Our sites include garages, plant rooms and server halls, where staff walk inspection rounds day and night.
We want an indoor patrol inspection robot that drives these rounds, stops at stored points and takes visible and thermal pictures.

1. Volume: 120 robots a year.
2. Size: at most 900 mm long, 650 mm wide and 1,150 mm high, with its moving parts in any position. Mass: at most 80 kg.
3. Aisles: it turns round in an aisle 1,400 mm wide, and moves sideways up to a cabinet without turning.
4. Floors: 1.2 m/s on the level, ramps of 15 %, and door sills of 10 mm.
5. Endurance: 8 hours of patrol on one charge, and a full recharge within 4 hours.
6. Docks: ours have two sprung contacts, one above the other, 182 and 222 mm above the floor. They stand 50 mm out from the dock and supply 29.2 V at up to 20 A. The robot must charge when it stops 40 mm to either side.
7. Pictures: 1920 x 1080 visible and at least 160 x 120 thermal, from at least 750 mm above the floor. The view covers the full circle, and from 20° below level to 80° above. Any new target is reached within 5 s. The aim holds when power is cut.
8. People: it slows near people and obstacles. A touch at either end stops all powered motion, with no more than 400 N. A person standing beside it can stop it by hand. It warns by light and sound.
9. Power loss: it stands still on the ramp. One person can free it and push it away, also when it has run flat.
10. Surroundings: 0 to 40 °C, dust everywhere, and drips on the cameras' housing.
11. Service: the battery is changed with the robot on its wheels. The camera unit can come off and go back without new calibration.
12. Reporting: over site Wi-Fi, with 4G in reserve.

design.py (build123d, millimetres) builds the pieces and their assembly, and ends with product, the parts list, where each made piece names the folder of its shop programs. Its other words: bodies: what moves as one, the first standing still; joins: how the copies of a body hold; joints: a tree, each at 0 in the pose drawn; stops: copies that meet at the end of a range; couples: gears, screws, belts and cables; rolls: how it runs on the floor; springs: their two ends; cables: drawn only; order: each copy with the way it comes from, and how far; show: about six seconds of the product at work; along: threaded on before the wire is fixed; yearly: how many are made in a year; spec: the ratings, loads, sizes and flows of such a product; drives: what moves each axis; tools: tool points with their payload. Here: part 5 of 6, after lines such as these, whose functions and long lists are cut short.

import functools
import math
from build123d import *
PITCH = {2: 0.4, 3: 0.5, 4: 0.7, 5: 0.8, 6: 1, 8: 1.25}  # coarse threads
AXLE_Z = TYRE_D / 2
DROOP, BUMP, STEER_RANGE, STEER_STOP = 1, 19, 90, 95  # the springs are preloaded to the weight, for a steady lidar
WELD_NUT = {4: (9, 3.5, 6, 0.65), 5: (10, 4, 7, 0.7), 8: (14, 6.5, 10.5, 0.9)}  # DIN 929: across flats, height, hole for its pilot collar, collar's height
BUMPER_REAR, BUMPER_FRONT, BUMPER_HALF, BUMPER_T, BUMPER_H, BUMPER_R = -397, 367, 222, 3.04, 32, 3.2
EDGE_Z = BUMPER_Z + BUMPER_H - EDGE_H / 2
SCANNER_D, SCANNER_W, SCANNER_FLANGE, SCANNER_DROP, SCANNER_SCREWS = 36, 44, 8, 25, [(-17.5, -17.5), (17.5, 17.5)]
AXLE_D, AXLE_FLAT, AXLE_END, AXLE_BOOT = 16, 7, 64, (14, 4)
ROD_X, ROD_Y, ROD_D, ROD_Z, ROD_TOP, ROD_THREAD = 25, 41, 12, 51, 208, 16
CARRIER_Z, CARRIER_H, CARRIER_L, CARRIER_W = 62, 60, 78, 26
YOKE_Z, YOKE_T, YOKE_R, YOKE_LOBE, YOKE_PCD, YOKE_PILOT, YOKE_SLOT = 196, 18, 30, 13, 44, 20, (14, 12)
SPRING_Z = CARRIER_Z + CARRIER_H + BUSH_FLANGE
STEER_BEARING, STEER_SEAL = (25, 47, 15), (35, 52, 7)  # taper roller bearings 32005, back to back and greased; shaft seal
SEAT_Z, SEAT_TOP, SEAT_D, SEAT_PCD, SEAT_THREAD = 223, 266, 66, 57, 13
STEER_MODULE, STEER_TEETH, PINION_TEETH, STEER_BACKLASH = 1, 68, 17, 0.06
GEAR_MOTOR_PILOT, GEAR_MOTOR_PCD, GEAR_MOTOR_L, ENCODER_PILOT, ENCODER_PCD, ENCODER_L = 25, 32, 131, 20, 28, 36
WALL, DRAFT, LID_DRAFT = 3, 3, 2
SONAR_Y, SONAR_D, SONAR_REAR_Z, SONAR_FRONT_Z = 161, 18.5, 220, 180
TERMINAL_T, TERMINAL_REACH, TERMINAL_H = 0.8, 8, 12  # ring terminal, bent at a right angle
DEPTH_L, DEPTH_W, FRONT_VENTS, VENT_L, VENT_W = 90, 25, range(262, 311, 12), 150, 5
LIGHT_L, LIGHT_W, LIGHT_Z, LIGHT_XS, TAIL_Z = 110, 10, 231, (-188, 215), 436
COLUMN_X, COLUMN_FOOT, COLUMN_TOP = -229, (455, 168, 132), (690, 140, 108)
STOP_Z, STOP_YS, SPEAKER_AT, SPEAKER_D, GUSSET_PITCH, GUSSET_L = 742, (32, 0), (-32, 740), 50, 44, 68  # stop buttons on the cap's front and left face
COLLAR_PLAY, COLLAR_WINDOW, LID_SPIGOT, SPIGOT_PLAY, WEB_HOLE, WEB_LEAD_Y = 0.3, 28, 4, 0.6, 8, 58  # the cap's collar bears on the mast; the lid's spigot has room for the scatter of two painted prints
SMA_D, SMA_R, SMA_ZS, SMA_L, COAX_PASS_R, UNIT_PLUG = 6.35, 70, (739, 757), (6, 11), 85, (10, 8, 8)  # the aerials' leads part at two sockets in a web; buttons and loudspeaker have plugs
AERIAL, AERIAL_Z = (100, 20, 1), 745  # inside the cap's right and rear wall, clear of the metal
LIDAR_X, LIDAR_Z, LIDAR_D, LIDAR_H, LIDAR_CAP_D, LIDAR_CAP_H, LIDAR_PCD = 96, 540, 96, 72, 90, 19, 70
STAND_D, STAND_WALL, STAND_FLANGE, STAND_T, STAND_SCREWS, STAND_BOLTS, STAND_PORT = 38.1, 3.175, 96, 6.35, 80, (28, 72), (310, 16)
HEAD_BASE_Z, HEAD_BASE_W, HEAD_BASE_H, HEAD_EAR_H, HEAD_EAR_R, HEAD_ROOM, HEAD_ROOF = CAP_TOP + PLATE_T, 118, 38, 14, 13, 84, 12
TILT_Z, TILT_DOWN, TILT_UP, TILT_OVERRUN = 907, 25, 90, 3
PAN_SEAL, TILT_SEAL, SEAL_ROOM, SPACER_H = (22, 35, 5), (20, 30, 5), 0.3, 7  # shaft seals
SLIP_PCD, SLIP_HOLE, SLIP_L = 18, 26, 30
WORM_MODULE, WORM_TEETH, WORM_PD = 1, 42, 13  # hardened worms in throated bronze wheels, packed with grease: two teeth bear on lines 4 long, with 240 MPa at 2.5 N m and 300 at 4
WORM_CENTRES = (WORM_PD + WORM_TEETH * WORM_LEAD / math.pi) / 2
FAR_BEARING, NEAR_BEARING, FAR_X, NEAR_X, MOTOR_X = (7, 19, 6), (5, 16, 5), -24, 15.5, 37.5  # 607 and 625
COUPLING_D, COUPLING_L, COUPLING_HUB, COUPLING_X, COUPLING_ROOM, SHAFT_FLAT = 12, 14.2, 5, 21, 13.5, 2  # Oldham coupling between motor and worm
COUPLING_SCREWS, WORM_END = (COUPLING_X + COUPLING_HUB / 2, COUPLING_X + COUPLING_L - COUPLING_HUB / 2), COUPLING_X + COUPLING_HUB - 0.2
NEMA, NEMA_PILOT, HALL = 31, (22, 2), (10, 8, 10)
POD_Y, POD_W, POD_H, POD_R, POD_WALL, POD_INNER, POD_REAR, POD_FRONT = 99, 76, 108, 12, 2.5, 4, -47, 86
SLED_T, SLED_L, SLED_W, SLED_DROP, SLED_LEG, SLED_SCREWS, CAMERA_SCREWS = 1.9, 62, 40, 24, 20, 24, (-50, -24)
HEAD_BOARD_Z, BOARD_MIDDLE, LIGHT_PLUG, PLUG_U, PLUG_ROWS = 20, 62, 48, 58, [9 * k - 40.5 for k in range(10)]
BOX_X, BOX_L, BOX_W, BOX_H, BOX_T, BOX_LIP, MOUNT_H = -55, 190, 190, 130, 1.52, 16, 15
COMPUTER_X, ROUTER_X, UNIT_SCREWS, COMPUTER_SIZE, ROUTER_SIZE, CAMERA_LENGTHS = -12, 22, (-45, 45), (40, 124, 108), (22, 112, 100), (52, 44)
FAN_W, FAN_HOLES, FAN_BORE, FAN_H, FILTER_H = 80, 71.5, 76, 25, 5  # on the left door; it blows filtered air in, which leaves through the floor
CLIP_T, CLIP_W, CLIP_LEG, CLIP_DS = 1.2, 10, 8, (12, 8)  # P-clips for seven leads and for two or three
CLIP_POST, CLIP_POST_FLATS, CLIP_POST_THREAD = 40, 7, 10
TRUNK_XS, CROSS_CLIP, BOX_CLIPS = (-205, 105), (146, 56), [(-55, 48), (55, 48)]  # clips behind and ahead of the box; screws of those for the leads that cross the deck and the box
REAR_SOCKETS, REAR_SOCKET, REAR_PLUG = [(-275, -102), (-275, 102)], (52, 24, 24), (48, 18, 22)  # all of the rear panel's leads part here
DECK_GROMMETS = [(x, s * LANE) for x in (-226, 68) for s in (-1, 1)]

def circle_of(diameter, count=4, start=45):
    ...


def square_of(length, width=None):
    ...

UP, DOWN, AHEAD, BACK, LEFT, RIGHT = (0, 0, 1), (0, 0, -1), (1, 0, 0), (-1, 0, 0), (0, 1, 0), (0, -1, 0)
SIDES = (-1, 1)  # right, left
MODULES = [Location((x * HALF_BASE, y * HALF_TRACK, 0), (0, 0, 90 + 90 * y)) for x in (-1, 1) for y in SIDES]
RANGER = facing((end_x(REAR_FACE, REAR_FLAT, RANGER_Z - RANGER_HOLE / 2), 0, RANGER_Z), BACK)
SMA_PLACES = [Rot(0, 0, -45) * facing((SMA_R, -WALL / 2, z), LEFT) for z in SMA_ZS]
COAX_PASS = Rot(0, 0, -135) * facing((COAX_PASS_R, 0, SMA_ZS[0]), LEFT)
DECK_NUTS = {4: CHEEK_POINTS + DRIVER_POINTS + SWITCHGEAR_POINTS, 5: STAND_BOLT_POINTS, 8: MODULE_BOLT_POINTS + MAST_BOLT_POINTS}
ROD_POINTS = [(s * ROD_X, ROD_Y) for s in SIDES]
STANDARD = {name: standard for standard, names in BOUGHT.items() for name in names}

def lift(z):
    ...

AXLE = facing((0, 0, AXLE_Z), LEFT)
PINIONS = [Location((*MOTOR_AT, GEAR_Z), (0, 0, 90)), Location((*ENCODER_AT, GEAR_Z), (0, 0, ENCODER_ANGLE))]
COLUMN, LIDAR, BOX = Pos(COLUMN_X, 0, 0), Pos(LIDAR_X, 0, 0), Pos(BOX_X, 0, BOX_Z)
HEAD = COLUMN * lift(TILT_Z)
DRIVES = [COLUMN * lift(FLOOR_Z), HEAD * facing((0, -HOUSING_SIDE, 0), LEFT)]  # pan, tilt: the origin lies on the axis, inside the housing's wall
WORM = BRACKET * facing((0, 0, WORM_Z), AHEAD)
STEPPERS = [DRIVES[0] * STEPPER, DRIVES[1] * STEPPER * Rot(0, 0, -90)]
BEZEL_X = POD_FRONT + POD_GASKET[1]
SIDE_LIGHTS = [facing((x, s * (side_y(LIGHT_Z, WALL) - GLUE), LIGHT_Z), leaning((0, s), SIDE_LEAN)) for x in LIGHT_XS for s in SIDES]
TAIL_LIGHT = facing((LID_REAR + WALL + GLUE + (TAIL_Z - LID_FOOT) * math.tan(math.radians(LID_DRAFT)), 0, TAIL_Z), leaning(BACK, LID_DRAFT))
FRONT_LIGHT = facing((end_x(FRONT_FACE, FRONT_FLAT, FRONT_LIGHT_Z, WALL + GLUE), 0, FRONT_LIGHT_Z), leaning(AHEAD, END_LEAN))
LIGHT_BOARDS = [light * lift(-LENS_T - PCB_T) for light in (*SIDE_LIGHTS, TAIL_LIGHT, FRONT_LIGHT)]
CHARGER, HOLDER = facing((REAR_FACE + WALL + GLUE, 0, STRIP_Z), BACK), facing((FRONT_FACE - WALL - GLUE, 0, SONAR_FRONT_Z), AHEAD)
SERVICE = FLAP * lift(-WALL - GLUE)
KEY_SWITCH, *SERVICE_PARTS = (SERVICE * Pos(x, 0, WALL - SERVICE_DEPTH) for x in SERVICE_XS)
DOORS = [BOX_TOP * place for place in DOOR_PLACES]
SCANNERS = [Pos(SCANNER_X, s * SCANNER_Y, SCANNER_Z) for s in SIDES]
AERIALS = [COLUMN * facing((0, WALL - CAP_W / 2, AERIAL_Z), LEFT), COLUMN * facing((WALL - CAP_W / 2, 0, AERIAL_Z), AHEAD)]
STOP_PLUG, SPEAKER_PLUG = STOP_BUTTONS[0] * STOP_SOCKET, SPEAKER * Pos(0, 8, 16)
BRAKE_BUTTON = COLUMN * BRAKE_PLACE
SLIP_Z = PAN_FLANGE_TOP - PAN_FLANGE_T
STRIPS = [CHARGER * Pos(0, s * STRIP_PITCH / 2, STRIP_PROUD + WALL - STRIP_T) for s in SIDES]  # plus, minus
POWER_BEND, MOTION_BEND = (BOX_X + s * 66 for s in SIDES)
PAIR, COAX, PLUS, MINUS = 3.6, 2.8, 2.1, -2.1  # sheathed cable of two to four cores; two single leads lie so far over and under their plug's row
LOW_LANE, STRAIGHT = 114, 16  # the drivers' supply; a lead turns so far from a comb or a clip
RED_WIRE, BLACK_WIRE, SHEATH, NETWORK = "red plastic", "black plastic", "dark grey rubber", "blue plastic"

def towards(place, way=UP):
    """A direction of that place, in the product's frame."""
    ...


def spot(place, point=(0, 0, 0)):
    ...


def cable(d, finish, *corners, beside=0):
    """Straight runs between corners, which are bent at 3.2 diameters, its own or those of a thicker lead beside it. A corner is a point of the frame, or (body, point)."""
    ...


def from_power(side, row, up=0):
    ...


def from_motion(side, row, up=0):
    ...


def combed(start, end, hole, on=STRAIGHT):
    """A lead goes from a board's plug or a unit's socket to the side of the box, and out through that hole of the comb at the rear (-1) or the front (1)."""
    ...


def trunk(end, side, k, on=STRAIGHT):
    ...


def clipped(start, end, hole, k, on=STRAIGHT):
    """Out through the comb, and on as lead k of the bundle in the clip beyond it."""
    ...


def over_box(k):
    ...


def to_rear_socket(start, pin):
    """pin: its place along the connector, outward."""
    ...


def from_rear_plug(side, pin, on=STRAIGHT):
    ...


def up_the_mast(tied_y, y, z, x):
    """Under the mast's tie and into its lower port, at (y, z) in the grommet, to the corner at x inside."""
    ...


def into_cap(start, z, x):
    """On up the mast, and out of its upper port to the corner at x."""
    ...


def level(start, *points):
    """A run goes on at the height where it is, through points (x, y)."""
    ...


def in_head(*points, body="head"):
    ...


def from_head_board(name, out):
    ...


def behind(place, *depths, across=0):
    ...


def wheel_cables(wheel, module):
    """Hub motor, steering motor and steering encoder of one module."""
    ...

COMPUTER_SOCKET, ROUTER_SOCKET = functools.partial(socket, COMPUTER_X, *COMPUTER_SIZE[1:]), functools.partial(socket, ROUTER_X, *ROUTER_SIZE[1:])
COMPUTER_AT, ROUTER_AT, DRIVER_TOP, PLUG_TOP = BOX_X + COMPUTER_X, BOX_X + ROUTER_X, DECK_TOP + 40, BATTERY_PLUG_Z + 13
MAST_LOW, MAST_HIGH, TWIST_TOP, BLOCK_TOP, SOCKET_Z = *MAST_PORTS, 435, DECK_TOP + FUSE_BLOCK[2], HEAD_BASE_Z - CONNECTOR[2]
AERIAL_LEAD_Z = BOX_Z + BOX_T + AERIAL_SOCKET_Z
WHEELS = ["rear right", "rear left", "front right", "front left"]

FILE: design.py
# Rails: battery 25.6 V (24 to 29.2), 50 A, and 100 A for 10 s > main fuse 80 A; 7 mm leads. Its protection board tells the computer its charge over CAN
#   Main fuse > two contactors of 100 A in series > drive fuses: 30 A for each wheel driver, 15 A for the motion board, 3 A for the head's steppers; 76 A if all peak at once
#     The first closes on an open circuit. The safety relay then puts the precharge resistor across the second, which closes 0.3 s later: 2.9 A into 5 mF, and under 0.5 V left to switch
#     The brake chopper hangs on that rail beside the left driver. It holds it to 31 V when the contactors are open or the pack is full: 21 A against the 61 J of a full stop, or 100 W on a ramp
#   Main fuse > standby fuses: 7.5 A > power board's switch > battery voltage, 12 V 5 A and 3.3 V 0.3 A; 25 A for charging; 5 A for the brake release
#     The power button only starts the robot. The board's controller holds the switch, and lets it go when the pack reports its last tenth or falls to 24 V; the robot then draws under 1 mA
#   Power board > fuse 2 A > head connector > slip ring > head board > 12 V 1 A and 3.3 V; the steppers' supply goes beside it on circuits of its own
# Charging: strips, 29.2 V 19 A > relay, which closes when the dock's voltage is read on them > ideal diode > fuse 25 A > battery, full in 3 h; socket, 8 A > ideal diode > the same way.
#   The diodes keep strips and socket dead without a charger, and the dock's voltage is read ahead of them. The strips also feed the controller and the relay's coil, so that the dock wakes a flat robot
# Hub motors, with their Hall sensors, encoders and brakes: wheel drivers, 15 A a motor; a 7 mm and a 5 mm lead, whose plugs are fitted after threading, go up the hollow steering shaft.
#   They are tied to the yoke and hang free from there to the driver, so that 90 degrees of steering twist 0.5 m of lead
# Steering motors, with their encoders: H bridges of the motion board, limited to 3.6 A, which they bear for good, fed by two 4 mm leads; 5 mm cables. Steering encoders and flank scanners: its CAN plugs, 12 V
# Pan and tilt steppers (1 A), Hall switches and both cameras: head board; 3 and 2 mm leads, the cameras' through the tilt shaft. Their Ethernet goes through the slip ring to the router; its two leads are drawn as one
# Both stop buttons (two channels, in series), both switch edges and the charging socket's pilot: inputs of the safety relay. Each drops both contactors and the wheel drivers' torque-off inputs:
#   all ten drives are dead, whichever way the wheels stand, and the spring brakes close. The mirror contacts go to its feedback input, so that it won't reset on a welded contactor
#   After a touch it resets by itself once the edge has been free for 2 s; after a stop button, only by the key
# Key switch: resets the safety relay; turned on, it drops the contactors and, while the brake button on the column is held, feeds the four brakes straight from the standby fuses, with the robot on or off, so that it can be pushed. The pack's last tenth is kept for that
#   The brake button is in series with the key. Its two cores come up in the stop buttons' lead, which has six, and part from it at their plug
# Fan, lights and loudspeaker: outputs of the power board. Sonars and rangefinder: its RS-485 plugs, each with a TVS array. Lidar: power board and router. Depth camera: the computer's USB. Aerials: the router's SMA sockets
# The column's leads part in its cap, the head's at its socket and the rear panel's at the two rear sockets. The 0.15 m of slack with which each panel is plugged and offered up is left out
CABLES = [
    cable(7, RED_WIRE, (272, -10, PLUG_TOP), (272, -10, 287), (214.7, -28.4, 287)),  # battery to main fuse
    cable(7, BLACK_WIRE, (272, 12, PLUG_TOP), (272, 12, 281), (218, 12, 281)),  # battery to minus bar
    cable(PAIR, SHEATH, *clipped([COMPUTER_SOCKET(1, 2)], 1, 5, 3), (160, 100, 330), (250, 100, 330), (272, 1, 330), (272, 1, PLUG_TOP)),  # battery's CAN
    cable(7, RED_WIRE, (181, -30, 290), (181, -30, 350), (97, -137, 350), (97, -137, 326)),  # main fuse to the contactors, and on to the drive fuses
    cable(7, RED_WIRE, (102, -163, 323.5), (125, -163, 323.5), (150, -82, 323.5), (177, -82, 323.5)),
    cable(7, RED_WIRE, (213, -82, 323), (271, -82, 323), (271, -82, BLOCK_TOP)),
    cable(5, RED_WIRE, (175, -30, 287), (156, -30, 287), (156, -30, 356), (271, 82, 356), (271, 82, BLOCK_TOP)),  # main fuse to standby fuses
    cable(5, RED_WIRE, (260, -LOW_LANE, 287), (60, -LOW_LANE, 287)),  # wheel drivers
    cable(5, RED_WIRE, (271, -96, BLOCK_TOP), (271, -96, 345), (240, -60, 345), (240, LOW_LANE, 345), (240, LOW_LANE, 287), (60, LOW_LANE, 287)),
    *(cable(5, BLACK_WIRE, (172.7, 12 + s * 2.5, 281), (154, 12 + s * 2.5, 281), (154, s * LOW_LANE, 273), (60, s * LOW_LANE, 273)) for s in SIDES),
    *(cable(5, finish, (60, y, 280), (75, y, 280)) for finish, y in ((RED_WIRE, 135), (BLACK_WIRE, 145))),  # brake chopper
    cable(4, RED_WIRE, *clipped(from_motion(-1, 3, PLUS), 1, 5, 5), (160, -112, 316), (271, -112, 316), (271, -112, BLOCK_TOP)),  # motion board
    cable(4, BLACK_WIRE, *level(clipped(from_motion(-1, 3, MINUS), 1, 6, 3, 47), (152, -4), (213, 12)), (213, 12, 284)),
    cable(PAIR, SHEATH, *clipped(from_power(-1, 6), 1, 7, 4), (160, -120, 316), (271, -120, 316), (271, -120, BLOCK_TOP)),  # steppers' supply
    cable(5, SHEATH, *combed(from_motion(1, 3), 1, 9), (50, 128, 335), (50, 128, DRIVER_TOP)),  # CAN
    *(cable(4, SHEATH, *combed([COMPUTER_SOCKET(s, 1)], 1, hole), (50, s * 152, 345), (50, s * 152, DRIVER_TOP)) for s, hole in zip(SIDES, (12, 8))),  # CAN
    *(lead for wheel, module in zip(WHEELS, MODULES) for lead in wheel_cables(wheel, module)),
    *(cable(4, RED_WIRE, *clipped(from_power(-1, row, PLUS), 1, 1 + 2 * row, k, x - TRUNK_XS[1]), (x, 20, 307.2), (x, y, 307.2), (200, y, 293), (260, y, 293))
      for row, k, x, y in ((0, 0, 132, 99), (1, 6, 136, 94))),  # power board's supply, and its charging leads
    *(cable(4, BLACK_WIRE, *level(clipped(from_power(-1, row, MINUS), 1, 2 + 2 * row, 1 + row, 38), (143, 12), (stud, 12)), (stud, 12, 284)) for row, stud in ((0, 177), (1, 195))),
    cable(PAIR, SHEATH, *level(from_power(-1, 2), (POWER_BEND, -84), (MOTION_BEND, -84)), *from_motion(-1, 2)[::-1]),  # standby supply and CAN between the boards
    cable(4, SHEATH, *level(from_power(-1, 7), (POWER_BEND, -86), (COMPUTER_AT, -86)), COMPUTER_SOCKET(-1, 2)),
    cable(4, SHEATH, *level(from_power(1, 6), (POWER_BEND, 86), (ROUTER_AT, 86)), ROUTER_SOCKET(1, 2)),
    cable(4, NETWORK, COMPUTER_SOCKET(-1, 0), (COMPUTER_AT, -84, 305), (ROUTER_AT, -84, 304), ROUTER_SOCKET(-1, 0)),
    cable(PAIR, SHEATH, *level(from_power(1, 8), (POWER_BEND, 83)), *behind(DOORS[1], 14, -BOX_T, across=5 - FAN_BORE / 2)),  # fan
    *(cable(4, finish, *combed(start, 1, hole), (58, s * 3, STAND_PORT[0]), (LIDAR_X, s * 3, STAND_PORT[0]), (LIDAR_X, s * 3, LIDAR_Z - 8))
      for s, finish, start, hole in ((1, SHEATH, from_power(1, 1), 1), (-1, NETWORK, [ROUTER_SOCKET(-1, 1)], 8))),  # lidar
    cable(4, SHEATH, *level(clipped([COMPUTER_SOCKET(1, 0)], 1, 4, 0, 52), (157, 33), (250, 33), (286, 0)), (286, 0, SONAR_FRONT_Z), spot(HOLDER, (0, 0, WALL - DEPTH_W))),  # depth camera
    *(cable(PAIR, SHEATH, *combed(from_motion(s, 0), 1, 0, hole[0] - BOX_X - BOX_L / 2), (*hole, 120), *(spot(scanner, (0, 0, SCANNER_FLANGE + z)) for z in (25, 5)))
      for s, hole, scanner in zip(SIDES, DECK_GROMMETS[2:], SCANNERS)),  # flank scanners

    cable(PAIR, SHEATH, *level(clipped(from_power(1, 2), 1, 3, 4), (150, 76), (169, 76))),  # supply of the safety relay
    cable(4, SHEATH, (182, 43, 320), (182, 26, 320), (163, 10, 320), (163, -135, 310), (119, -135, 310)),  # the contactors' coils and mirror contacts, and the second one's two taps for the precharge
    cable(5, SHEATH, (206, 43, 312), (206, -60, 312)),
    cable(PAIR, SHEATH, (126, -64, 278), (126, -64, 294), (126, 46, 294), (169, 46, 294)),  # precharge resistor
    cable(PAIR, SHEATH, (260, 86, 280), (240, 86, 280), (221, 86, 280)),  # brake release
    *(cable(4, SHEATH, (169, 66 + s * 18, 334), (146, 66 + s * 18, 334), (146, s * 120, 334), (104, s * 120, 334), (76, s * 140, 334), (50, s * 140, 334), (50, s * 140, DRIVER_TOP)) for s in SIDES),  # torque-off inputs and brakes
    cable(4, SHEATH, *to_rear_socket([(185, 56, 346), (185, 56, 400), *over_box(1)[::-1], *trunk(-1, 1, 4)], -16)),  # key switch
    cable(4, SHEATH, *from_rear_plug(1, -16, 20), *behind(KEY_SWITCH, 44, 24)),
    cable(4, SHEATH, *(spot(COLUMN, (x, y, STOP_Z)) for x, y in ((10.9, WEB_LEAD_Y), (55, WEB_LEAD_Y), (55, STOP_YS[0] + 10.9)))),  # stop buttons
    cable(PAIR, SHEATH, *behind(BRAKE_BUTTON, 22, across=2), spot(STOP_PLUG, (UNIT_PLUG[0] / 2, 0, 5))),  # brake button
    cable(4, SHEATH, (195, 66, 346), (195, 66, 404), *over_box(0)[::-1], *into_cap(up_the_mast(7, 4, 4, 10), 4, 55), spot(STOP_PLUG, (-UNIT_PLUG[0] / 2, 0, 5))),
    cable(PAIR, SHEATH, (BUMPER_FRONT, 0, EDGE_Z), (339, 0, EDGE_Z), (339, 0, 66), (281.5, 35, 66), (281.5, 35, 335), (250, 66, 335), (221, 66, 335)),  # switch edges
    cable(PAIR, SHEATH, (BUMPER_REAR, 0, EDGE_Z), (-369, 0, EDGE_Z), (-369, 0, 66), (-305, 0, 66), (-305, 60, 313), *trunk(-1, 1, 3)[::-1], *over_box(2), (152, 56, 412), (152, 56, 325), (169, 56, 325)),

    cable(PAIR, SHEATH, *clipped(from_power(1, 0), 1, 2, 1), (250, 105, 310), (264, 143, 310), (290, 143, 310), (290, 143, 230), (290, SONAR_Y, 184), (302, SONAR_Y, 184)),  # sonars
    cable(PAIR, SHEATH, (302, SONAR_Y, 176), (290, SONAR_Y, 176), (290, 100, 150), (290, -100, 150), (290, -SONAR_Y, 180), (302, -SONAR_Y, 180)),
    *(cable(PAIR, SHEATH, *to_rear_socket(clipped(from_power(s, 4), -1, 2, 5), -8)) for s in SIDES),
    cable(PAIR, SHEATH, *from_rear_plug(-1, -8), (-325, -94, 224), (-325, -SONAR_Y, 224), (-360, -SONAR_Y, 224)),
    cable(PAIR, SHEATH, (-360, -SONAR_Y, 216), (-345, -SONAR_Y, 216), (-345, SONAR_Y, 216), (-360, SONAR_Y, 216)),
    cable(PAIR, SHEATH, *from_rear_plug(1, -8), *behind(RANGER, 40, 24)),
    *(cable(PAIR, SHEATH, *clipped(from_power(s, 3), -1, 1, 0, TRUNK_XS[0] - hole[0]), (*hole, LIGHT_Z), (LIGHT_XS[0] - LIGHT_PLUG, s * 120, LIGHT_Z),
            spot(board, (-LIGHT_PLUG, 0, 0))) for s, board, hole in zip(SIDES, LIGHT_BOARDS, DECK_GROMMETS)),  # lights
    *(cable(PAIR, SHEATH, *behind(LIGHT_BOARDS[k], 0, 12, across=LIGHT_PLUG), *behind(LIGHT_BOARDS[k + 2], 12, 0, across=-LIGHT_PLUG)) for k in range(2)),
    cable(PAIR, SHEATH, *combed(from_power(-1, 8), -1, 13), *behind(LIGHT_BOARDS[4], 45, 0, across=-LIGHT_PLUG)),
    cable(PAIR, SHEATH, *behind(LIGHT_BOARDS[3], 0, 12, across=LIGHT_PLUG), (297, 175, 237), *behind(LIGHT_BOARDS[5], 12, 0, across=LIGHT_PLUG)),  # on to the front light
    *(lead for finish, up, k, pin, strip in ((RED_WIRE, PLUS, 2, -14, STRIPS[0]), (BLACK_WIRE, MINUS, 1, -20, STRIPS[1])) for lead in (
        cable(4, finish, *to_rear_socket(clipped(from_power(-1, 5, up), -1, 2 + k, k), pin)),
        cable(4, finish, *from_rear_plug(-1, pin), *((-325, y, strip.position.Z) for y in (REAR_SOCKETS[0][1] - pin, -TERMINAL_REACH)), *behind(strip, TERMINAL_H, across=-TERMINAL_REACH)))),  # charging strips
    *(lead for d, finish, start, hole, k, pin, place, depth in ((PAIR, SHEATH, from_power(1, 7), 3, 1, 0, SERVICE_PARTS[0], 22), (5, SHEATH, from_power(1, 5), 9, 6, 8, SERVICE_PARTS[1], 14),
                                                               (4, NETWORK, [ROUTER_SOCKET(1, 1)], 4, 2, 16, SERVICE_PARTS[2], 18)) for lead in (
        cable(d, finish, *to_rear_socket(clipped(start, -1, hole, k), pin)),
        cable(d, finish, *from_rear_plug(1, pin, 24), *behind(place, depth + 24, depth)))),  # power button, charging socket, service port

    cable(PAIR, SHEATH, *combed(from_power(-1, 9), -1, 12), *into_cap(up_the_mast(-6.5, -4, -4, 16), -4, 50), *(spot(SPEAKER_PLUG, (0, 0, UNIT_PLUG[2] + z)) for z in (16, 0))),  # loudspeaker
    cable(5, SHEATH, *combed(from_power(1, 9), -1, 11), *up_the_mast(2.3, 4, -4, 0), (COLUMN_X, 4, SOCKET_Z)),  # up to the head's socket
    cable(4, NETWORK, *combed([ROUTER_SOCKET(-1, 2)], -1, 7), *up_the_mast(-2.5, -4, 4, 0), (COLUMN_X, -4, SOCKET_Z)),
    cable(4, SHEATH, *(spot(COLUMN * lift(HEAD_BASE_Z), point) for point in ((12, 0, 8), (27, 0, 8), (27, 27, 8), (0, 27, 17), (0, 0, 17))), (COLUMN_X, 0, SLIP_Z - 2)),  # the slip ring's leads, with a loop to reach the plug
    *(cable(COAX, BLACK_WIRE, *combed([(ROUTER_AT, s * (ROUTER_SIZE[1] / 2 + 8), AERIAL_LEAD_Z)], -1, 14), *into_cap(up_the_mast(s * 10.5, 0, -s * 7.5, -s * 12), -s * 7.5, 58),
            *behind(COLUMN * place, -SMA_L[1] - 10, -SMA_L[1])) for s, place in zip(SIDES, SMA_PLACES[::-1])),  # aerials
    *(cable(COAX, BLACK_WIRE, *behind(COLUMN * place, SMA_L[0], SMA_L[0] + 12), *way, *behind(aerial, -20, -AERIAL[2]))
      for place, way, aerial in zip(SMA_PLACES[::-1], ([], behind(COLUMN * COAX_PASS, -12, 12)), AERIALS)),
    cable(3, SHEATH, *from_head_board("slip ring", -28), *in_head((-15, 0, -17), (0, 0, -17), (0, 0, SLIP_Z + SLIP_L + 6 - TILT_Z))),
    cable(3, SHEATH, *from_head_board("pan motor", -25), *in_head((-25, 30, -31), (MOTOR_X + 29, 30, -31)), ("head", spot(STEPPERS[0], (25, 0, -29)))),
    cable(3, SHEATH, *from_head_board("tilt motor", MOTOR_X + 29), ("head", spot(STEPPERS[1], (25, 0, -29)))),
    cable(2, SHEATH, *from_head_board("pan switch", -32), *in_head((-32, -42, -46), (0, -42, -46), (0, -WORM_CENTRES, -46))),
    cable(2, SHEATH, *from_head_board("tilt switch", -32), *in_head((-32, -43, 43), (0, -43, 43), (0, -43, WORM_CENTRES))),
    *(cable(3, SHEATH, *from_head_board(name, -8), *in_head((-8, s * 8, 21), (-29, s * 6, 21)), *in_head((-29, s * 3, 0), (0, s * 3, 0), (0, s * POD_Y, 0), (BEZEL_X - 12 - length, s * POD_Y, 0), body="cameras"))
      for s, name, length in zip(SIDES, ("zoom camera", "thermal camera"), CAMERA_LENGTHS)),
]


# ---- The product

def named(name, count=1, group=0):
    """The copies of a piece in one group of that count: the second module's two rods are named("Guide rod", 2, 1)."""
    return [f"{name}-{group * count + k + 1}" for k in range(count)]


def gather(group, *names):
    """The copies of several pieces in that group; a piece is a name, or (name, count)."""
    return [copy for name in names for copy in named(*((name, 1) if isinstance(name, str) else name), group)]


def put(copies, way=None, travel=60, **more):
    copies = [copies] if isinstance(copies, str) else copies
    return {"put": copies, **({"from": list(way), "travel": travel} if way else {}), **more}


def bench(name, *steps):
    return {"group": name, "steps": list(steps)}


def made(material, finish, *names, folder=None):
    return {name: {"folder": folder or name.lower().replace(" ", "_"), "material": material, "finish": finish} for name in names}


def unit(description, finish, grams, material="steel", **more):
    return {"bought": description, "finish": finish, "grams": grams, "material": material, **more}


def threads(size, points, z0, z1, pitch=None, male=False):
    return [{"male": male, "d": size, "pitch": pitch or PITCH[size], "from": [x, y, z0], "to": [x, y, z1]} for x, y in points]


ALUMINIUM, SHEET_ALUMINIUM, STEEL = "aluminium 6061-T6", "aluminium 5052-H32", "mild steel S235"
BLUE, WHITE, GREY, BLACK = "#213c4a paint", "#e6dccd paint", "#2e3034 paint", "#17181b paint"
HUB_MOTOR = "hub servo motor 6.5 inch, brushless, 24 V 150 W, 5 N m, with tyre, Hall sensors, 1024-line encoder and spring brake"
GEAR_MOTOR, ENCODER = "DC gear motor, 42 mm planetary gearbox 51:1, 24 V 2.8 A, 2.7 N m at 110 rpm, with encoder and side socket", "absolute multi-turn encoder 38 mm, CAN, 12 V, 8 mm shaft"
STEPPER_MOTOR, SLIP_RING = "hybrid stepper motor NEMA 17, 34 long, 1 A, 0.26 N m, with socket and a flatted shaft 7 long", "capsule slip ring 12.5 mm, 18 circuits of 2 A, Ethernet"
LIDAR_UNIT, STOP = "lidar, 16 lines, 360 degrees, 12 V 9 W, Ethernet", "compact emergency stop button for a 22 mm hole, twist release, two NC contacts, with keyed plugs"
SPEAKER_UNIT, SMA_SOCKET = "sealed loudspeaker 50 mm, 16 ohm, 2 W, with keyed plug", "SMA bulkhead coupler with nut, 1/4-36"
REAR_CONNECTOR = "keyed connector in a surface housing, with latching plug: 2 x 30 A, 16 x 5 A and a screened Ethernet insert"
TAPER_BEARING, HEAD_CONNECTOR = "taper roller bearing 32005, 25 x 47 x 15", "keyed 20-way panel socket with latching plug, 3 A a pin"
CENTRE = [(0, 0)]
CAMERA_THREADS = threads(3, [(x, 0) for x in CAMERA_SCREWS], 0, 6)

UNIT_THREADS = threads(4, [(0, y) for y in UNIT_SCREWS], 0, 8)

PIECES = {
    **made(STEEL, "black powder paint", "Deck", "Rail", "Post", "Front post", "Cross tube", "Tie", "Sill", "Scanner plate", "Battery clamp", "Bumper bar"),
    **made(SHEET_ALUMINIUM, "aluminium", "Box tray", "Box cover", "Box door", "Fan door", "Camera sled"),
    **made(SHEET_ALUMINIUM, BLACK, "Belly plate", "Right cheek", "Left cheek"),
    **made(SHEET_ALUMINIUM, WHITE, "Head rear cover", "Head front cover", "Pod back", "Right shield", "Left shield"),
    **made(ALUMINIUM, "#26272b anodised", "Module base", "Bearing seat", "Gear cover", "Yoke", "Hub carrier", "Tie bar"),
    **made(ALUMINIUM, BLACK, "Head plate"),
    **made(ALUMINIUM, "aluminium", "Pan spacer", "Mast", "Mast foot", "Mast plug", "Stand tube", "Stand flange", "Worm bracket", "Tilt cap", "Pod hub"),
    **made(ALUMINIUM, WHITE, "Head base", "Neck", "Head housing", "Pod bezel"),
    **made("aluminium 6063-T6", WHITE, "Right pod", "Left pod"),
    **made(ALUMINIUM, BLUE, "Lidar pedestal"),
    **made("alloy steel 42CrMo4", "blackened steel", "Steering shaft", "Steering gear", "Pinion"),
    **made("alloy steel 42CrMo4", "polished steel", "Worm"),
    **made("hardened shaft steel", "ground steel", "Guide rod"),
    **made("stainless steel 303", "steel", "Pan shaft", "Pan sleeve", "Tilt shaft"),
    **made("steel C45", "steel", "Steering spacer"),
    **made("foam", "grey rubber", "Cover gasket"),
    **made("rubber EPDM", "grey rubber", "Pod gasket", "Lead comb"),
    **made("phosphor bronze", "bronze", "Worm wheel"),
    **made("spring steel", "blackened steel", "Spring"),
    **made("brass C360", "brass", "Charging strip", "Worm adjuster"),
    **made("ABS", BLUE, "Top shell", "Column cover", "Lidar hood"),
    **made("ABS", WHITE, "Right panel", "Left panel"),
    **made("ABS", GREY, "Rear panel", "Front panel", "Service flap", "Rangefinder seat"),
    **made("ABS", BLACK, "Column cap", "Cap lid"),
    **made("ABS", "black plastic", "Side lug", "Sill lug", "Rear lug", "Front lug", "End foot", "Service box", "Camera holder", "Charging block"),
    **made("acrylic", "#4a38ff plastic", "Blue lens", folder="lens"),
    **made("acrylic", "#f03c50 plastic", "Red lens", folder="lens"),
    **made("FR4", "green plastic", "Power board", "Motion board", "Head board", "Light board"),
    **{name: {"bought": standard} for name, standard in STANDARD.items()},
    **{name: {"bought": STANDARD[name], "finish": "stainless steel"} for name in ("Head cover screw", "Pod back screw", "Bezel screw", "Tilt cap screw")},
    **{name: unit(f"hexagon weld nut DIN 929 M{size}", "black powder paint", grams, STEEL, threads=threads(size, CENTRE, -WELD_NUT[size][3], WELD_NUT[size][1]))
       for name, size, grams in (("Deck nut", 4, 1.3), ("Stand nut", 5, 1.7), ("Weld nut", 8, 5.3))},
    **{name: unit("steel rivet nut M5 with flat head, for a 7 mm hole", "zinc steel", 2, threads=threads(5, CENTRE, -6.5, -12)) for name in ("Belly nut", "Clamp nut")},
    "Bumper nut": unit("steel rivet nut M6 with flat head, for a 9 mm hole", "zinc steel", 4.3, threads=threads(6, CENTRE, -7.5, -14)),
    **{name: unit(f"rubber grommet for a 12 mm hole, 12 x 8, {sheet} mm panel", "black rubber", 0.95, "rubber EPDM") for name, sheet in (("Deck grommet", 3), ("Panel grommet", 2))},
    **{name: unit(TAPER_BEARING, "ground steel", grams, "bearing steel 100Cr6") for name, grams in (("Steering inner ring", 74), ("Steering outer ring", 36))},
    **{name: unit("rotary shaft seal {} x {} x {}, type A, nbr".format(*sizes), "black rubber", grams, "rubber")
       for name, sizes, grams in (("Shaft seal", STEER_SEAL, 17), ("Pan seal", PAN_SEAL, 6), ("Tilt seal", TILT_SEAL, 4))},
    "Battery": unit("LiFePO4 battery pack 25.6 V 50 Ah, 100 A for 10 s, with thermistor, protection board with coulomb counter and CAN, and 120 A plug", "#2b4f86 paint", 11000),
    "Battery pad": unit("self-adhesive EPDM foam pad 150 x 70 x 5", "black rubber", 8, "foam"),
    "Switch edge": unit("rubber safety switch edge 25 x 18 x 450, two-wire with end resistor, self-adhesive", "black rubber", 170, "rubber EPDM"),
    "Cable liner": unit("nylon tube 15 x 13, cut 92 long", "white plastic", 4.5, "PA6"),
    "Cable tie": unit("cable tie 2.5 x 160, nylon, 80 N", "black plastic", 0.4, "PA6", flexible=True),
    "Stand grommet": unit("rubber grommet for a 16 mm hole in tube", "black rubber", 1, "rubber EPDM"),
    "Mast grommet": unit("rubber grommet for a 22 mm hole in tube", "black rubber", 2, "rubber EPDM"),
    "Key": unit("parallel key DIN 6885-3 A 8 x 5 x 18", "steel", 5),
    "Tab washer": unit("tab washer MB5, 25 x 42 x 1.25", "steel", 6),
    "Lock nut": unit("bearing lock nut KM5, M25 x 1.5", "steel", 28, threads=threads(25, CENTRE, 0, 7, 1.5)),
    "Steering motor": unit(GEAR_MOTOR, "grey zinc steel", 702, threads=threads(4, circle_of(GEAR_MOTOR_PCD), 0, -8)),
    "Steering motor shaft": unit(GEAR_MOTOR, "steel", 11.8),
    "Encoder": unit(ENCODER, "black paint", 90, "aluminium", threads=threads(3, circle_of(ENCODER_PCD), 0, -6)),
    "Encoder shaft": unit(ENCODER, "steel", 11),
    "Bump stop": unit("rubber tube 12 x 17, cut 52 long", "black rubber", 8, "rubber NR"),
    "Rebound ring": unit("rubber washer 12 x 20 x 3", "black rubber", 0.7, "rubber NR"),
    "Bush": unit("flanged sintered bush 12 x 18 x 20, flange 24 x 3", "bronze, brass-coloured", 22.6, "sintered bronze SINT-A50, oil-soaked"),
    "Hub stator": unit(HUB_MOTOR, "steel", 1450, threads=threads(AXLE_D, CENTRE, ROD_Y + CARRIER_W / 2 - 1, AXLE_END, 1.5, True)),
    "Hub rotor": unit(HUB_MOTOR, "black paint", 900, "aluminium"),
    "Tyre": unit(HUB_MOTOR, "black rubber", 430, "rubber"),
    "Wheel driver": unit("dual hub servo driver 20 to 36 V, 2 x 15 A, CAN, torque-off input, two brake outputs with a release input that needs no drive supply", "black paint", 420, "aluminium"),
    "Fuse": unit("MIDI fuse 80 A 32 V in a covered holder", "black plastic", 55, "PA6"),
    "Fuse block": unit("four-way blade fuse block 32 V 100 A, with its fuses", "black plastic", 70, "PA6"),
    "Minus bar": unit("covered bus bar, three M5 studs, 100 A", "black plastic", 60, "PA6"),
    "Contactor": unit("DC contactor 100 A, coil 9 to 36 V 2 W with economiser and diode, and mirror contact", "grey plastic", 260, "PA6"),
    "Precharge resistor": unit("wire-wound resistor in an aluminium housing, 10 ohm, 50 W", "aluminium", 35, "aluminium"),
    "Brake chopper": unit("brake chopper with its own 1.5 ohm resistor and fuse, on at 31 V: 640 W for 2 s, 100 W for 30 s", "black paint", 190, "aluminium"),
    "Flank scanner": unit("2D lidar 36 mm on a 44 mm flange, 360 degrees, 0.03 to 12 m, 12 V 1 W, CAN", "black plastic", 47, "ABS"),
    "Rear socket": unit(REAR_CONNECTOR, "grey plastic", 45, "PA6"),
    "Rear plug": unit(REAR_CONNECTOR, "grey plastic", 28, "PA6"),
    "Mast tie": unit("cable tie 4.8 x 300, nylon, 220 N", "black plastic", 1.5, "PA6", flexible=True),
    **{name: unit(f"nylon P-clip for a {diameter} mm bundle, M4", "black plastic", grams, "PA6", flexible=True) for name, diameter, grams in zip(("Trunk clip", "Lead clip"), CLIP_DS, (1, 0.7))},
    "Clip post": unit("hexagon standoff M4 x 40, female-female, 7 across flats, brass", "brass", 12.78, "brass",
                      threads=threads(4, CENTRE, 0, CLIP_POST_THREAD) + threads(4, CENTRE, CLIP_POST, CLIP_POST - CLIP_POST_THREAD)),
    "Door screw": unit("knurled thumb screw M3 x 6, with collar, head 12 x 7.5", "zinc steel", 3.6, threads=threads(3, CENTRE, 0, -6, male=True)),
    "Aerial socket": unit(SMA_SOCKET, "brass", 4, "brass", threads=threads(SMA_D, CENTRE, 1, SMA_L[1], 0.706, True)),
    "Aerial nut": unit(SMA_SOCKET, "brass", 0.4, "brass", threads=threads(SMA_D, CENTRE, WALL, WALL + 2, 0.706)),
    "Safety relay": unit("configurable safety relay for vehicles, 8 to 32 V: inputs for a two-channel stop, pilot, key, two switch edges and feedback; four force-guided outputs of 5 A, two of them delayed", "yellow plastic", 220, "PA6"),
    "Rubber mount": unit("rubber buffer mount 15 x 15 M4, two tapped holes", "black rubber", 7, threads=threads(4, CENTRE, 0, 4) + threads(4, CENTRE, MOUNT_H, MOUNT_H - 4)),
    "Dust screen": unit("self-adhesive filter mesh 30 x 130", "black plastic", 2, "PVC"),
    "Computer": unit("navigation computer, 12 V 30 W, with inertial unit, CAN, RS-485, USB and Ethernet", "dark grey paint", 750, "aluminium", threads=UNIT_THREADS),
    "Router": unit("Wi-Fi and 4G router with five-port Ethernet switch and two SMA sockets, 12 V 6 W", "grey paint", 300, threads=UNIT_THREADS),
    "Aerial": unit("self-adhesive Wi-Fi and 4G aerial 100 x 20, with coax lead and SMA plug", "black plastic", 4, "FR4"),
    "Fan": unit("fan 12 V 2.4 W, 80 mm square, 25 deep", "black plastic", 74, "PBT-GF30"),
    "Fan filter": unit("fan filter 80 mm, with a washable mat under a snap-on grille", "black plastic", 14, "ABS"),
    "Sonar": unit("ultrasonic sensor, sealed, for an 18.5 mm hole, 12 V, RS-485, with keyed sockets", "#6d7073 plastic", 14, "ABS"),
    "Rangefinder": unit("docking laser rangefinder, sealed, for an 18.5 mm hole, 12 V, RS-485", "#8a8c88 plastic", 16, "ABS"),
    "Ring terminal": unit("tinned copper ring terminal M4 for 4 mm2, bent at a right angle", "tin", 2, "copper"),
    "Power button": unit("momentary push button 16 mm, 36 V 3 A", "steel", 14, threads=threads(16, CENTRE, 0, -12, 1, True)),
    "Brake button": unit("momentary push button 16 mm, 36 V 5 A", "steel", 14, threads=threads(16, CENTRE, 0, -12, 1, True)),
    "Charge socket": unit("charging socket 16 mm with sunk contacts, two poles of 10 A and a pilot", "nickel", 16, "zinc", threads=threads(16, CENTRE, 0, -10, 1, True)),
    "Service port": unit("M12 Ethernet panel socket", "nickel", 18, "brass", threads=threads(16, CENTRE, 0, -10, 1, True)),
    "Key switch": unit("key switch 16 mm, 36 V 5 A: reset, run, brake release", "nickel", 24, "zinc", threads=threads(16, CENTRE, 0, -12, 1, True)),
    "Panel washer": unit("large washer ISO 7093 M4, 12 x 1", "stainless steel", 0.8),
    "Panel nut": unit("hex lock nut M16x1, 19 across flats, 3 high", "nickel", 3, "brass", threads=threads(16, CENTRE, 0, 3, 1)),
    "Depth camera": unit("stereo depth camera 90 x 25 x 25, USB, 5 V 3 W", "black paint", 72, "aluminium", threads=threads(3, [(s * 22.5, 0) for s in SIDES], 0, 4)),
    "Lidar": unit(LIDAR_UNIT, "#16181d plastic", 720, "aluminium", threads=threads(4, circle_of(LIDAR_PCD, start=0), 0, 8)),
    "Lidar top": unit(LIDAR_UNIT, WHITE, 110, "aluminium"),
    "Stop button": unit(STOP, "black plastic", 42, "PA6", threads=threads(22, CENTRE, -13, -0.5, 1.5, True)),
    "Stop button head": unit(STOP, "red plastic", 9, "PA6"),
    "Stop button nut": unit(STOP, "grey plastic", 4, "PA6", threads=threads(22, CENTRE, -WALL - 6, -WALL, 1.5)),
    "Speaker": unit(SPEAKER_UNIT, "black paint", 30),
    "Speaker plug": unit(SPEAKER_UNIT, "white plastic", 0.7, "PA6"),
    "Stop button plug": unit(STOP, "white plastic", 0.7, "PA6"),
    "Rail plug": unit("ribbed end plug for square tube 3/4 inch, wall 1 to 2", "black plastic", 2, "LDPE"),
    "Port plug": unit("rubber blanking plug 44 x 12", "black rubber", 2, "rubber"),
    "Slot plug": unit("rubber blanking plug 24 x 5", "black rubber", 0.6, "rubber"),
    "Head socket": unit(HEAD_CONNECTOR, "black plastic", 8, "PA6"),
    "Head plug": unit(HEAD_CONNECTOR, "black plastic", 5, "PA6"),
    "Slip ring": unit(SLIP_RING, "black plastic", 10, "PC"),
    "Slip ring rotor": unit(SLIP_RING, "black plastic", 2, "PC"),
    "Shaft circlip": unit("shaft circlip DIN 471 20 x 1.2, groove 19 x 1.3", "blackened spring steel", 1.308, "spring steel"),
    "Bore circlip": unit("bore circlip DIN 472 32 x 1.2, groove 33.7 x 1.3", "blackened spring steel", 2.277, "spring steel"),
    "Hall switch": unit("potted Hall switch 10 x 8 x 10, 3.3 V, with lead", "black plastic", 1, "PA6"),
    "Stepper": unit(STEPPER_MOTOR, "black paint", 218, threads=threads(3, square_of(NEMA), 0, -4.5)),
    "Stepper shaft": unit(STEPPER_MOTOR, "ground steel", 2),
    "Coupling": unit("Oldham coupling 12 x 14.2, bores 5 and 5, 1 N m, 0.5 offset", "aluminium", 3, "aluminium",
                     threads=[{"male": False, "d": 3, "pitch": PITCH[3], "from": [0, COUPLING_D / 2, x - COUPLING_X], "to": [0, NEAR_BEARING[0] / 2, x - COUPLING_X]} for x in COUPLING_SCREWS]),
    "Vent": unit("adhesive pressure vent 12 mm", "black plastic", 1, "PA6"),
    "Glass window": unit("coated glass window 48 x 2", "clear", 9, "glass"),
    "Germanium window": unit("germanium window 48 x 2", "#30343c paint", 19, "glass"),
    "Zoom camera": unit("zoom camera block 1920 x 1080, 12 V 5 W, Ethernet", "black paint", 210, "aluminium", threads=CAMERA_THREADS),
    "Thermal camera": unit("thermal camera core 256 x 192, 12 V 2 W, Ethernet", "black paint", 120, "aluminium", threads=CAMERA_THREADS),
    "Shield spacer": unit("nylon spacer 3.2 x 7 x 2", "white plastic", 0.1, "PA6"),
}

BODIES, JOINS, JOINTS, STOPS, COUPLES, SPRINGS, DRIVEN, MODULE_ORDER = {"frame": ["Deck-1"]}, [], [], [], [], [], [], []


def join(how, first, second):
    """Each copy of the first list is joined to its share of the second."""
    first, second = ([c] if isinstance(c, str) else c for c in (first, second))
    JOINS.extend([copy, second[k * len(second) // len(first)], how] for k, copy in enumerate(first))


def hinge(name, on, moves, place, way=UP, **more):
    JOINTS.append({"name": name, "type": "hinge", "on": on, "moves": moves, "at": spot(place), "axis": list(way), **more})


for i, (wheel, module) in enumerate(zip(WHEELS, MODULES)):
    one, two = (lambda name: named(name, 1, i)[0]), (lambda name: named(name, 2, i))
    fork, carrier, steer, spring, roll = (f"{wheel} {word}" for word in ("fork", "carrier", "steering", "spring", "wheel"))
    inboard, outboard, forward = (towards(module, way) for way in (LEFT, RIGHT, AHEAD))
    pinions, set_screws, inner, outer, bushes = two("Pinion"), two("Pinion set screw"), two("Steering inner ring"), two("Steering outer ring"), named("Bush", 4, i)
    BODIES[fork] = gather(i, "Steering shaft", "Key", "Steering gear", "Steering spacer", "Gear pin", "Tab washer", "Lock nut", "Cable liner", "Cable tie", "Yoke", "Yoke dowel", ("Yoke screw", 4), "Tie bar",
                          *((name, 2) for name in ("Steering inner ring", "Guide rod", "Rod screw", "Bump stop", "Spring", "Rebound ring", "Tie bar screw")))
    BODIES[carrier] = gather(i, "Hub carrier", ("Bush", 4), "Hub stator", "Axle nut", "Axle set screw")
    BODIES[f"{wheel} tyre"] = gather(i, "Hub rotor", "Tyre")
    hinge(steer, "frame", fork, module * lift(SEAT_TOP), range=[-STEER_RANGE, STEER_RANGE])
    JOINTS.append({"name": spring, "type": "slide", "on": fork, "moves": carrier, "at": spot(module, (ROD_X, ROD_Y, AXLE_Z)), "axis": list(UP), "range": [-DROOP, BUMP]})
    hinge(roll, carrier, f"{wheel} tyre", module * AXLE, LEFT)
    for k, (word, shaft) in enumerate((("pinion", "Steering motor shaft"), ("encoder", "Encoder shaft"))):
        BODIES[f"{wheel} {word}"] = [one(shaft), pinions[k], set_screws[k]]
        hinge(f"{wheel} {word}", "frame", f"{wheel} {word}", module * PINIONS[k])
        COUPLES.append({"follows": f"{wheel} {word}", "drive": steer, "ratio": -STEER_TEETH / PINION_TEETH, "between": [pinions[k], one("Steering gear")]})
    STOPS += [{"joint": spring, "at": BUMP, "between": [bushes[0], two("Bump stop")[0]]}, {"joint": spring, "at": -DROOP, "between": [bushes[2], two("Rebound ring")[0]]}]
    SPRINGS += [{"copy": copy, "from": [carrier, spot(module, (*rod, SPRING_Z))], "to": [fork, spot(module, (*rod, YOKE_Z))]} for copy, rod in zip(two("Spring"), ROD_POINTS)]
    DRIVEN += [{"joint": steer, "by": [one("Steering motor"), one("Steering motor shaft")], "rated": 10, "peak": 13, "speed": 120},
               {"joint": roll, "by": [one("Hub stator"), one("Hub rotor")], "rated": 5, "peak": 12, "speed": 900, "brake": True}]
    join("press", [*outer, one("Shaft seal")], one("Bearing seat"))
    join("press", [*inner, one("Key"), one("Yoke dowel")], one("Steering shaft"))
    join("glue", one("Cable liner"), one("Steering shaft"))
    join("press", one("Gear pin"), one("Steering gear"))
    join("glue", pinions[0], one("Steering motor shaft"))  # retaining compound, besides the set screw on the flat
    join("press", two("Cover dowel"), one("Module base"))
    join("press", bushes, one("Hub carrier"))
    join("press", two("Bump stop"), two("Guide rod"))
    join("press", two("Rebound ring"), two("Guide rod"))
    MODULE_ORDER += [
        bench(f"{wheel} motor", put(gather(i, "Steering motor", "Steering motor shaft")), put(pinions[0], DOWN), put(set_screws[0], inboard, 15)),
        bench(f"{wheel} encoder", put(gather(i, "Encoder", "Encoder shaft")), put(pinions[1], DOWN), put(set_screws[1], towards(module * PINIONS[1], AHEAD), 15)),
        bench(f"{wheel} cover", put(one("Gear cover")), put(f"@{wheel} motor", UP), put(f"@{wheel} encoder", UP), put(gather(i, ("Motor screw", 4), ("Encoder screw", 4)), DOWN, 40)),
        bench(f"{wheel} yoke", put(one("Yoke")), put(two("Guide rod"), DOWN, 30), put(two("Rod screw"), UP, 30), put(two("Bump stop"), DOWN, 170)),
        bench(f"{wheel} hub", put(one("Hub carrier")), put(bushes[:2], UP, 30), put(bushes[2:], DOWN, 30), put(gather(i, "Hub stator", "Hub rotor", "Tyre"), outboard), put(one("Axle nut"), inboard, 20),
              put(one("Axle set screw"), DOWN, 25)),
        # The dowel is pressed into the bare shaft, whose flange lies on a ring anvil
        bench(f"{wheel} shaft", put(one("Steering shaft")), put(one("Yoke dowel"), DOWN, 20)),
        # Each cone is backed by a sleeve while it is pressed, so no force goes through the rollers
        bench(f"{wheel} module", put(one("Bearing seat")), put(outer[1], UP, 25), put(outer[0], DOWN, 25), put(inner[0], DOWN, 25), put(one("Shaft seal"), DOWN, 15), put(f"@{wheel} shaft", DOWN, 90),
              put(one("Steering spacer"), UP), put(inner[1], UP), put(one("Key"), forward, 30), put(one("Module base"), UP), put(named("Seat screw", 4, i), UP, 30), put(two("Cover dowel"), UP, 20),
              put(one("Steering gear"), UP), put(one("Gear pin"), UP, 20), put(one("Tab washer"), UP, 20), put(one("Lock nut"), UP, 20), put(f"@{wheel} cover", UP), put(two("Gear cover screw"), UP, 45),
              put(one("Cable liner"), UP, 230),
              put(f"@{wheel} yoke", DOWN), put(named("Yoke screw", 4, i), DOWN, 30), put(two("Spring"), DOWN, 170), put(f"@{wheel} hub", DOWN, 100), put(two("Rebound ring"), DOWN, 20),
              put(one("Tie bar"), DOWN, 20), put(two("Tie bar screw"), DOWN, 30), put(one("Cable tie"), in_place="threaded")),
        put(f"@{wheel} module", outboard, 140), put(named("Module bolt", 4, i), UP, 35)]

# Head: the pan wheel stands still, and the housing walks round it
HEAD_INNER, HEAD_OUTER, WORM_ORDER = named("Head inner ring", 4), named("Head outer ring", 4), []
POD_PARTS = [("Pod gasket", 4), ("Pod hub", 2), ("Hub screw", 8), ("Hub set screw", 2), ("Pod back", 2), ("Pod back screw", 8), ("Pod bezel", 2), ("Bezel screw", 8), ("Camera sled", 2), ("Sled screw", 4),
             ("Camera screw", 4), ("Shield spacer", 4), ("Shield screw", 4), "Right pod", "Left pod", "Right shield", "Left shield", "Glass window", "Germanium window", "Zoom camera", "Thermal camera"]
BODIES["head"] = [*HEAD_OUTER, *gather(0, "Head housing", ("Tilt stop pin", 2), "Neck", ("Neck screw", 4), "Bore circlip", "Pan spacer", "Pan seal", ("Bracket screw", 6), ("Stepper screw", 8), ("Tilt cap screw", 8),
                                       "Head rear cover", "Head front cover", ("Head cover screw", 8), "Vent", ("Head standoff", 4), "Head board", ("Head board screw", 4),
                                       *((name, 2) for name in ("Worm bracket", "Worm adjuster", "Hall switch", "Far outer ring", "Near outer ring", "Stepper", "Tilt cap", "Tilt seal", "Cover gasket", "Slot plug")))]
BODIES["cameras"] = [*HEAD_INNER[2:], *gather(0, "Tilt shaft", *POD_PARTS), *gather(1, "Worm wheel", "Wheel set screw", "Home magnet")]
hinge("pan", "frame", "head", DRIVES[0])
BODIES["slip ring"] = ["Slip ring rotor-1"]  # its leads take it round with the head
hinge("slip ring", "frame", "slip ring", DRIVES[0])
hinge("tilt", "head", "cameras", HEAD, RIGHT, range=[-TILT_DOWN, TILT_UP])
for i, (axis, drive) in enumerate(zip(("pan", "tilt"), DRIVES)):
    one, set_screws = lambda name: named(name, 1, i)[0], named("Coupling set screw", 2, i)
    BODIES[f"{axis} worm"] = gather(i, "Worm", "Coupling", ("Coupling set screw", 2), "Far inner ring", "Near inner ring", "Stepper shaft")
    hinge(f"{axis} worm", "head", f"{axis} worm", drive * WORM, AHEAD)
    COUPLES.append({"follows": f"{axis} worm", "drive": axis, "ratio": WORM_TEETH, "between": [one("Worm"), one("Worm wheel")]})
    DRIVEN.append({"joint": axis, "by": [one("Stepper"), one("Stepper shaft")], "rated": 2.5, "peak": 4, "speed": (60, 40)[i]})
    join("press", gather(i, "Far inner ring", "Near inner ring"), one("Worm"))
    join("glue", one("Hall switch"), one("Worm bracket"))
    join("glue", one("Home magnet"), one("Worm wheel"))
    WORM_ORDER += [
        bench(f"{axis} spindle", put(one("Worm")), put(gather(i, "Far inner ring", "Far outer ring"), BACK, 15), put(gather(i, "Near inner ring", "Near outer ring"), AHEAD, 15)),
        bench(f"{axis} motor", put(gather(i, "Stepper", "Stepper shaft")), put(one("Coupling"), BACK, 15), put(set_screws[1], towards(drive), 10)),
        bench(f"{axis} drive", put(one("Worm bracket")), put(f"@{axis} spindle", BACK), put(one("Worm adjuster"), BACK, 15), put(one("Hall switch"), towards(drive, LEFT), 30),
              put(f"@{axis} motor", AHEAD, 35), put(named("Stepper screw", 4, i), BACK, 50), put(set_screws[0], towards(drive), 25)),
        bench(f"{axis} wheel", put(one("Worm wheel")), put(one("Home magnet"), towards(drive, RIGHT), 15))]
join("press", HEAD_INNER[:2], "Pan shaft-1")
join("press", HEAD_INNER[3], "Tilt shaft-1")
join("glue", HEAD_INNER[2], "Tilt shaft-1")  # removable retaining compound, which sets once the cap is tight
join("press", gather(0, "Pan seal", ("Tilt seal", 2)), ["Neck-1", "Tilt cap-1", "Tilt cap-2"])
join("press", HEAD_OUTER, ["Neck-1", "Neck-1", "Tilt cap-1", "Tilt cap-2"])
join("snap", ["Shaft circlip-1", "Bore circlip-1"], ["Pan shaft-1", "Neck-1"])
join("press", named("Tilt stop pin", 2), "Head housing-1")
join("press", named("Head standoff", 4), "Head rear cover-1")  # clinched
join("glue", "Vent-1", "Head rear cover-1")
join("press", "Port plug-1", "Head base-1")
join("press", named("Slot plug", 2), "Head rear cover-1")
join("glue", ["Glass window-1", "Germanium window-1"], named("Pod bezel", 2))
POD_ORDER, POD_FITTING = [], []
for i, (side, way, window, eye) in enumerate((("Right", RIGHT, "Glass window-1", "Zoom camera-1"), ("Left", LEFT, "Germanium window-1", "Thermal camera-1"))):
    POD_ORDER += [bench(f"{side} pod", put(f"{side} pod-1"), put(named("Pod hub", 1, i), path=[[0, 6 * way[1], 0], [-90, 0, 0]]), put(named("Hub screw", 4, i), (0, -way[1], 0), 20)),
                  bench(f"{side} camera", put(named("Pod bezel", 1, i)), put(window, AHEAD, 15), put(named("Camera sled", 1, i), BACK, 20), put(named("Sled screw", 2, i), BACK, 70),
                        put(eye, BACK, 70), put(named("Camera screw", 2, i), DOWN, 40))]
    POD_FITTING += [put(f"@{side} pod", way, 30), put(named("Hub set screw", 1, i), BACK), put(named("Pod gasket", 2, i)[0], BACK, 20), put(named("Pod back", 1, i), BACK, 20), put(named("Pod back screw", 4, i), BACK, 20),
                    put(named("Pod gasket", 2, i)[1], AHEAD, 30), put(f"@{side} camera", AHEAD, 80), put(named("Bezel screw", 4, i), AHEAD, 25), put(named("Shield spacer", 2, i), way, 10), put(f"{side} shield-1", way, 90),
                    put(named("Shield screw", 2, i), way, 15)]
# The head is built and tried on the bench. Each shaft is pressed in with a sleeve behind the inner ring, and each worm is slid into mesh before its bracket is tightened
HEAD_ORDER = [
    *WORM_ORDER, *POD_ORDER,
    bench("neck", put("Neck-1"), put([HEAD_INNER[1], HEAD_OUTER[1]], DOWN, 40), put(["Pan spacer-1", "Pan sleeve-1"], DOWN, 30), put([HEAD_INNER[0], HEAD_OUTER[0]], DOWN, 25), put("Bore circlip-1", DOWN, 15),
          put("Pan seal-1", DOWN, 15), put("Pan shaft-1", DOWN, 70), put(gather(0, "Slip ring", "Slip ring rotor"), DOWN), put(named("Slip ring screw", 2), DOWN, 35)),
    bench("right cap", put("Tilt cap-1"), put([HEAD_INNER[2], HEAD_OUTER[2]], LEFT, 15), put("Tilt seal-1", RIGHT, 15)),
    bench("left cap", put("Tilt cap-2"), put([HEAD_INNER[3], HEAD_OUTER[3]], RIGHT, 15), put("Tilt shaft-1", RIGHT, 45), put("Tilt seal-2", LEFT, 30)),
    bench("head cover", put("Head rear cover-1"), put(gather(0, "Vent", ("Slot plug", 2), ("Head standoff", 4)), BACK, 15), put("Head board-1", AHEAD, 15), put(named("Head board screw", 4), AHEAD, 15)),
    bench("head", put("Head housing-1"), put("Tilt stop pin-1", RIGHT, 15), put("Tilt stop pin-2", LEFT, 15), put("@pan drive", AHEAD, 110),
          put("@pan wheel", path=[[0, 9, 0], [-90, 0, 0]]), put("@neck", DOWN, 50), put(named("Neck screw", 4), DOWN, 35), put("Wheel set screw-1", BACK),
          put("Shaft circlip-1", path=[[0, 0, 12], [-80, 0, 0]]), put(named("Bracket screw", 3), DOWN, 35),
          put("@tilt wheel", path=[[0, 0, 5], [-90, 0, 0]]), put("@left cap", LEFT, 150), put(named("Tilt cap screw", 4, 1), LEFT, 15), put("Wheel set screw-2", BACK),
          put("@right cap", RIGHT, 40), put(named("Tilt cap screw", 4), RIGHT, 15), put("@tilt drive", path=[[0, 0, 5.2], [0, 30, 0], [110, 0, 0]]), put(named("Bracket screw", 3, 1), RIGHT, 20),
          put("Cover gasket-1", BACK, 15), put("@head cover", BACK, 30), put(named("Head cover screw", 4), BACK, 15),
          put("Cover gasket-2", AHEAD, 15), put("Head front cover-1", AHEAD, 15), put(named("Head cover screw", 4, 1), AHEAD, 15), *POD_FITTING,
          put("Head base-1", DOWN, 30), put(named("Pan shaft screw", 4), DOWN, 45), put("Port plug-1", BACK, 15)),
    # The head is panned by 45 degrees and on by quarters, so that the driver reaches each bolt behind it
    put("@head", UP, 70), *(put(named("Head bolt", 4)[k::2], path=[[0, 0, 26], [0, s * 40, 0]]) for k, s in enumerate(SIDES))]

# Frame, mast and stand: MIG fillet welds, in a jig; the nuts are projection welded
RAILS, POSTS, CROSS_TUBES, TIE_TUBES = named("Rail", 2), [*named("Post", 6), *named("Front post", 2)], named("Cross tube", 4), named("Tie", 5)
for side in range(2):
    join("weld", [*TIE_TUBES[:4], *POSTS[side::2], f"Sill-{side + 1}"], RAILS[side])
    join("weld", TIE_TUBES[4], POSTS[2 + side])
join("weld", POSTS, CROSS_TUBES)
join("weld", named("Scanner plate", 2), named("Sill", 2))
DECK_NUT_COPIES = gather(0, *((name, len(DECK_NUTS[size])) for name, size in (("Deck nut", 4), ("Stand nut", 5), ("Weld nut", 8))))
join("weld", [*CROSS_TUBES, *DECK_NUT_COPIES], "Deck-1")
join("weld", ["Mast foot-1", "Mast plug-1"], "Mast-1")
join("weld", named("Stand flange", 2), "Stand tube-1")
join("crimp", named("Belly nut", 6), RAILS)  # rivet nuts are upset behind the wall
join("crimp", named("Clamp nut", 4), POSTS[6:])
join("crimp", named("Bumper nut", 8), [*RAILS, *RAILS, *RAILS[::-1], *RAILS[::-1]])
join("press", named("Rail plug", 4), RAILS + RAILS)
join("glue", named("Switch edge", 2), named("Bumper bar", 2))
join("glue", "Battery pad-1", "Battery clamp-1")
join("press", [*named("Board standoff", 8), *named("Box nut", 4)], "Box tray-1")  # these and the nuts of cover, door and cheeks are clinched
join("glue", gather(0, ("Dust screen", 2), ("Lead comb", 4)), "Box tray-1")
join("press", gather(0, ("Door nut", 4), ("Clip nut", 2)), "Box cover-1")
join("press", named("Fan nut", 4), "Fan door-1")
join("press", gather(0, ("Lidar dowel", 2), ("Plug dowel", 2), ("Head dowel", 2)), ["Stand flange-2", "Mast plug-1", "Head plate-1"])
join("tie", "Mast tie-1", "Mast-1")
join("press", named("Cheek nut", 4), ["Right cheek-1", "Left cheek-1"])
SIDE_PANELS, END_PANELS, END_LUG_COPIES = ["Right panel-1", "Left panel-1"], ["Rear panel-1", "Front panel-1"], gather(0, ("Rear lug", 2), ("Front lug", 2))
for name, count in (("Side lug", 6), ("Sill lug", 2), ("Blue lens", 2)):
    join("glue", named(name, count), SIDE_PANELS)
join("glue", named("Red lens", 3), [*SIDE_PANELS, "Top shell-1"])
join("snap", named("Side lug", 6), named("Panel grommet", 6))
join("glue", named("Sonar", 4), END_PANELS)
join("glue", gather(0, ("Rear lug", 2), ("End foot", 2)), "Rear panel-1")
join("press", named("Lug insert", 4), END_LUG_COPIES)  # all inserts are knurled and set hot
join("press", named("Panel insert", 4), [*END_LUG_COPIES[2:], *named("End foot", 2, 1)])
join("press", named("Sill insert", 2), named("Sill lug", 2))
join("press", named("Foot insert", 4), named("End foot", 4))
join("press", named("Cap insert", 4), "Column cap-1")
join("press", "Hood insert-1", "Lidar hood-1")
join("glue", ["Rangefinder seat-1", "Charging block-1", "Service box-1"], "Rear panel-1")
join("glue", "Rangefinder-1", "Rangefinder seat-1")
join("glue", named("Aerial", 2), "Column cap-1")
join("glue", named("Box magnet", 2), "Service box-1")
join("glue", named("Flap magnet", 2), "Service flap-1")
join("magnet", named("Flap magnet", 2), named("Box magnet", 2))
join("glue", ["Camera holder-1", "Blue lens-3", "Speaker-1"], ["Front panel-1", "Front panel-1", "Column cap-1"])


def lights(lenses, numbers, way):
    return [put(lenses, way, 20), put([f"Light board-{n}" for n in numbers], way, 20), put([copy for n in numbers for copy in named("Light screw", 2, n - 1)], way, 20)]


SERVICE_OUT, SERVICE_IN = towards(SERVICE), towards(SERVICE, DOWN)
PANEL_ORDER = [
    *(bench(f"{side} panel", put(SIDE_PANELS[i]), put(gather(i, ("Side lug", 3), "Sill lug"), (0, -SIDES[i], 0)), put(named("Sill insert", 1, i), DOWN, 12),
            *lights(gather(i, "Blue lens", "Red lens"), (i + 1, i + 3), towards(SIDE_LIGHTS[i], DOWN))) for i, side in enumerate(("right", "left"))),
    bench("service box", put("Service box-1"), put(gather(0, ("Box magnet", 2), "Power button", "Charge socket", "Service port", "Key switch"), SERVICE_OUT), put(named("Panel nut", 4), SERVICE_IN, 30)),
    bench("service flap", put("Service flap-1"), put(named("Flap magnet", 2), SERVICE_IN, 10)),
    bench("rear panel", put("Rear panel-1"), put(gather(0, ("Rear lug", 2), ("End foot", 2), "Charging block", "Rangefinder seat"), AHEAD), put(gather(0, ("Lug insert", 2), ("Foot insert", 2)), DOWN, 12),
          put(gather(0, ("Sonar", 2), ("Charging strip", 2)), BACK, 35), put(gather(0, ("Strip screw", 4), ("Ring terminal", 2)), AHEAD), put(named("Terminal screw", 2), AHEAD),
          put("Rangefinder-1", towards(RANGER), 35), put("@service box", SERVICE_IN, 40),
          put("@service flap", SERVICE_OUT, 15)),
    bench("front panel", put("Front panel-1"), put("Camera holder-1", BACK), put([*named("Sonar", 2, 1), "Depth camera-1"], AHEAD, 35), put(named("Depth camera screw", 2), BACK, 30),
          *lights("Blue lens-3", [6], towards(FRONT_LIGHT, DOWN))),
    bench("top shell", put("Top shell-1"), *lights("Red lens-3", [5], towards(TAIL_LIGHT, DOWN)))]
ORDER = [
    put(RAILS[0]), put(TIE_TUBES[:4], UP), put(RAILS[1], LEFT), put(named("Sill", 2), UP), put(named("Scanner plate", 2), BACK, 20), put(POSTS, UP), put(TIE_TUBES[4], UP, 120), put(CROSS_TUBES, UP),
    bench("deck", put("Deck-1"), put(DECK_NUT_COPIES, DOWN, 20)), put("@deck", UP),
    put(named("Belly nut", 6), DOWN, 20), put(named("Clamp nut", 4), AHEAD, 20), put(gather(0, ("Bumper nut", 8), ("Deck grommet", 4)), UP, 20),
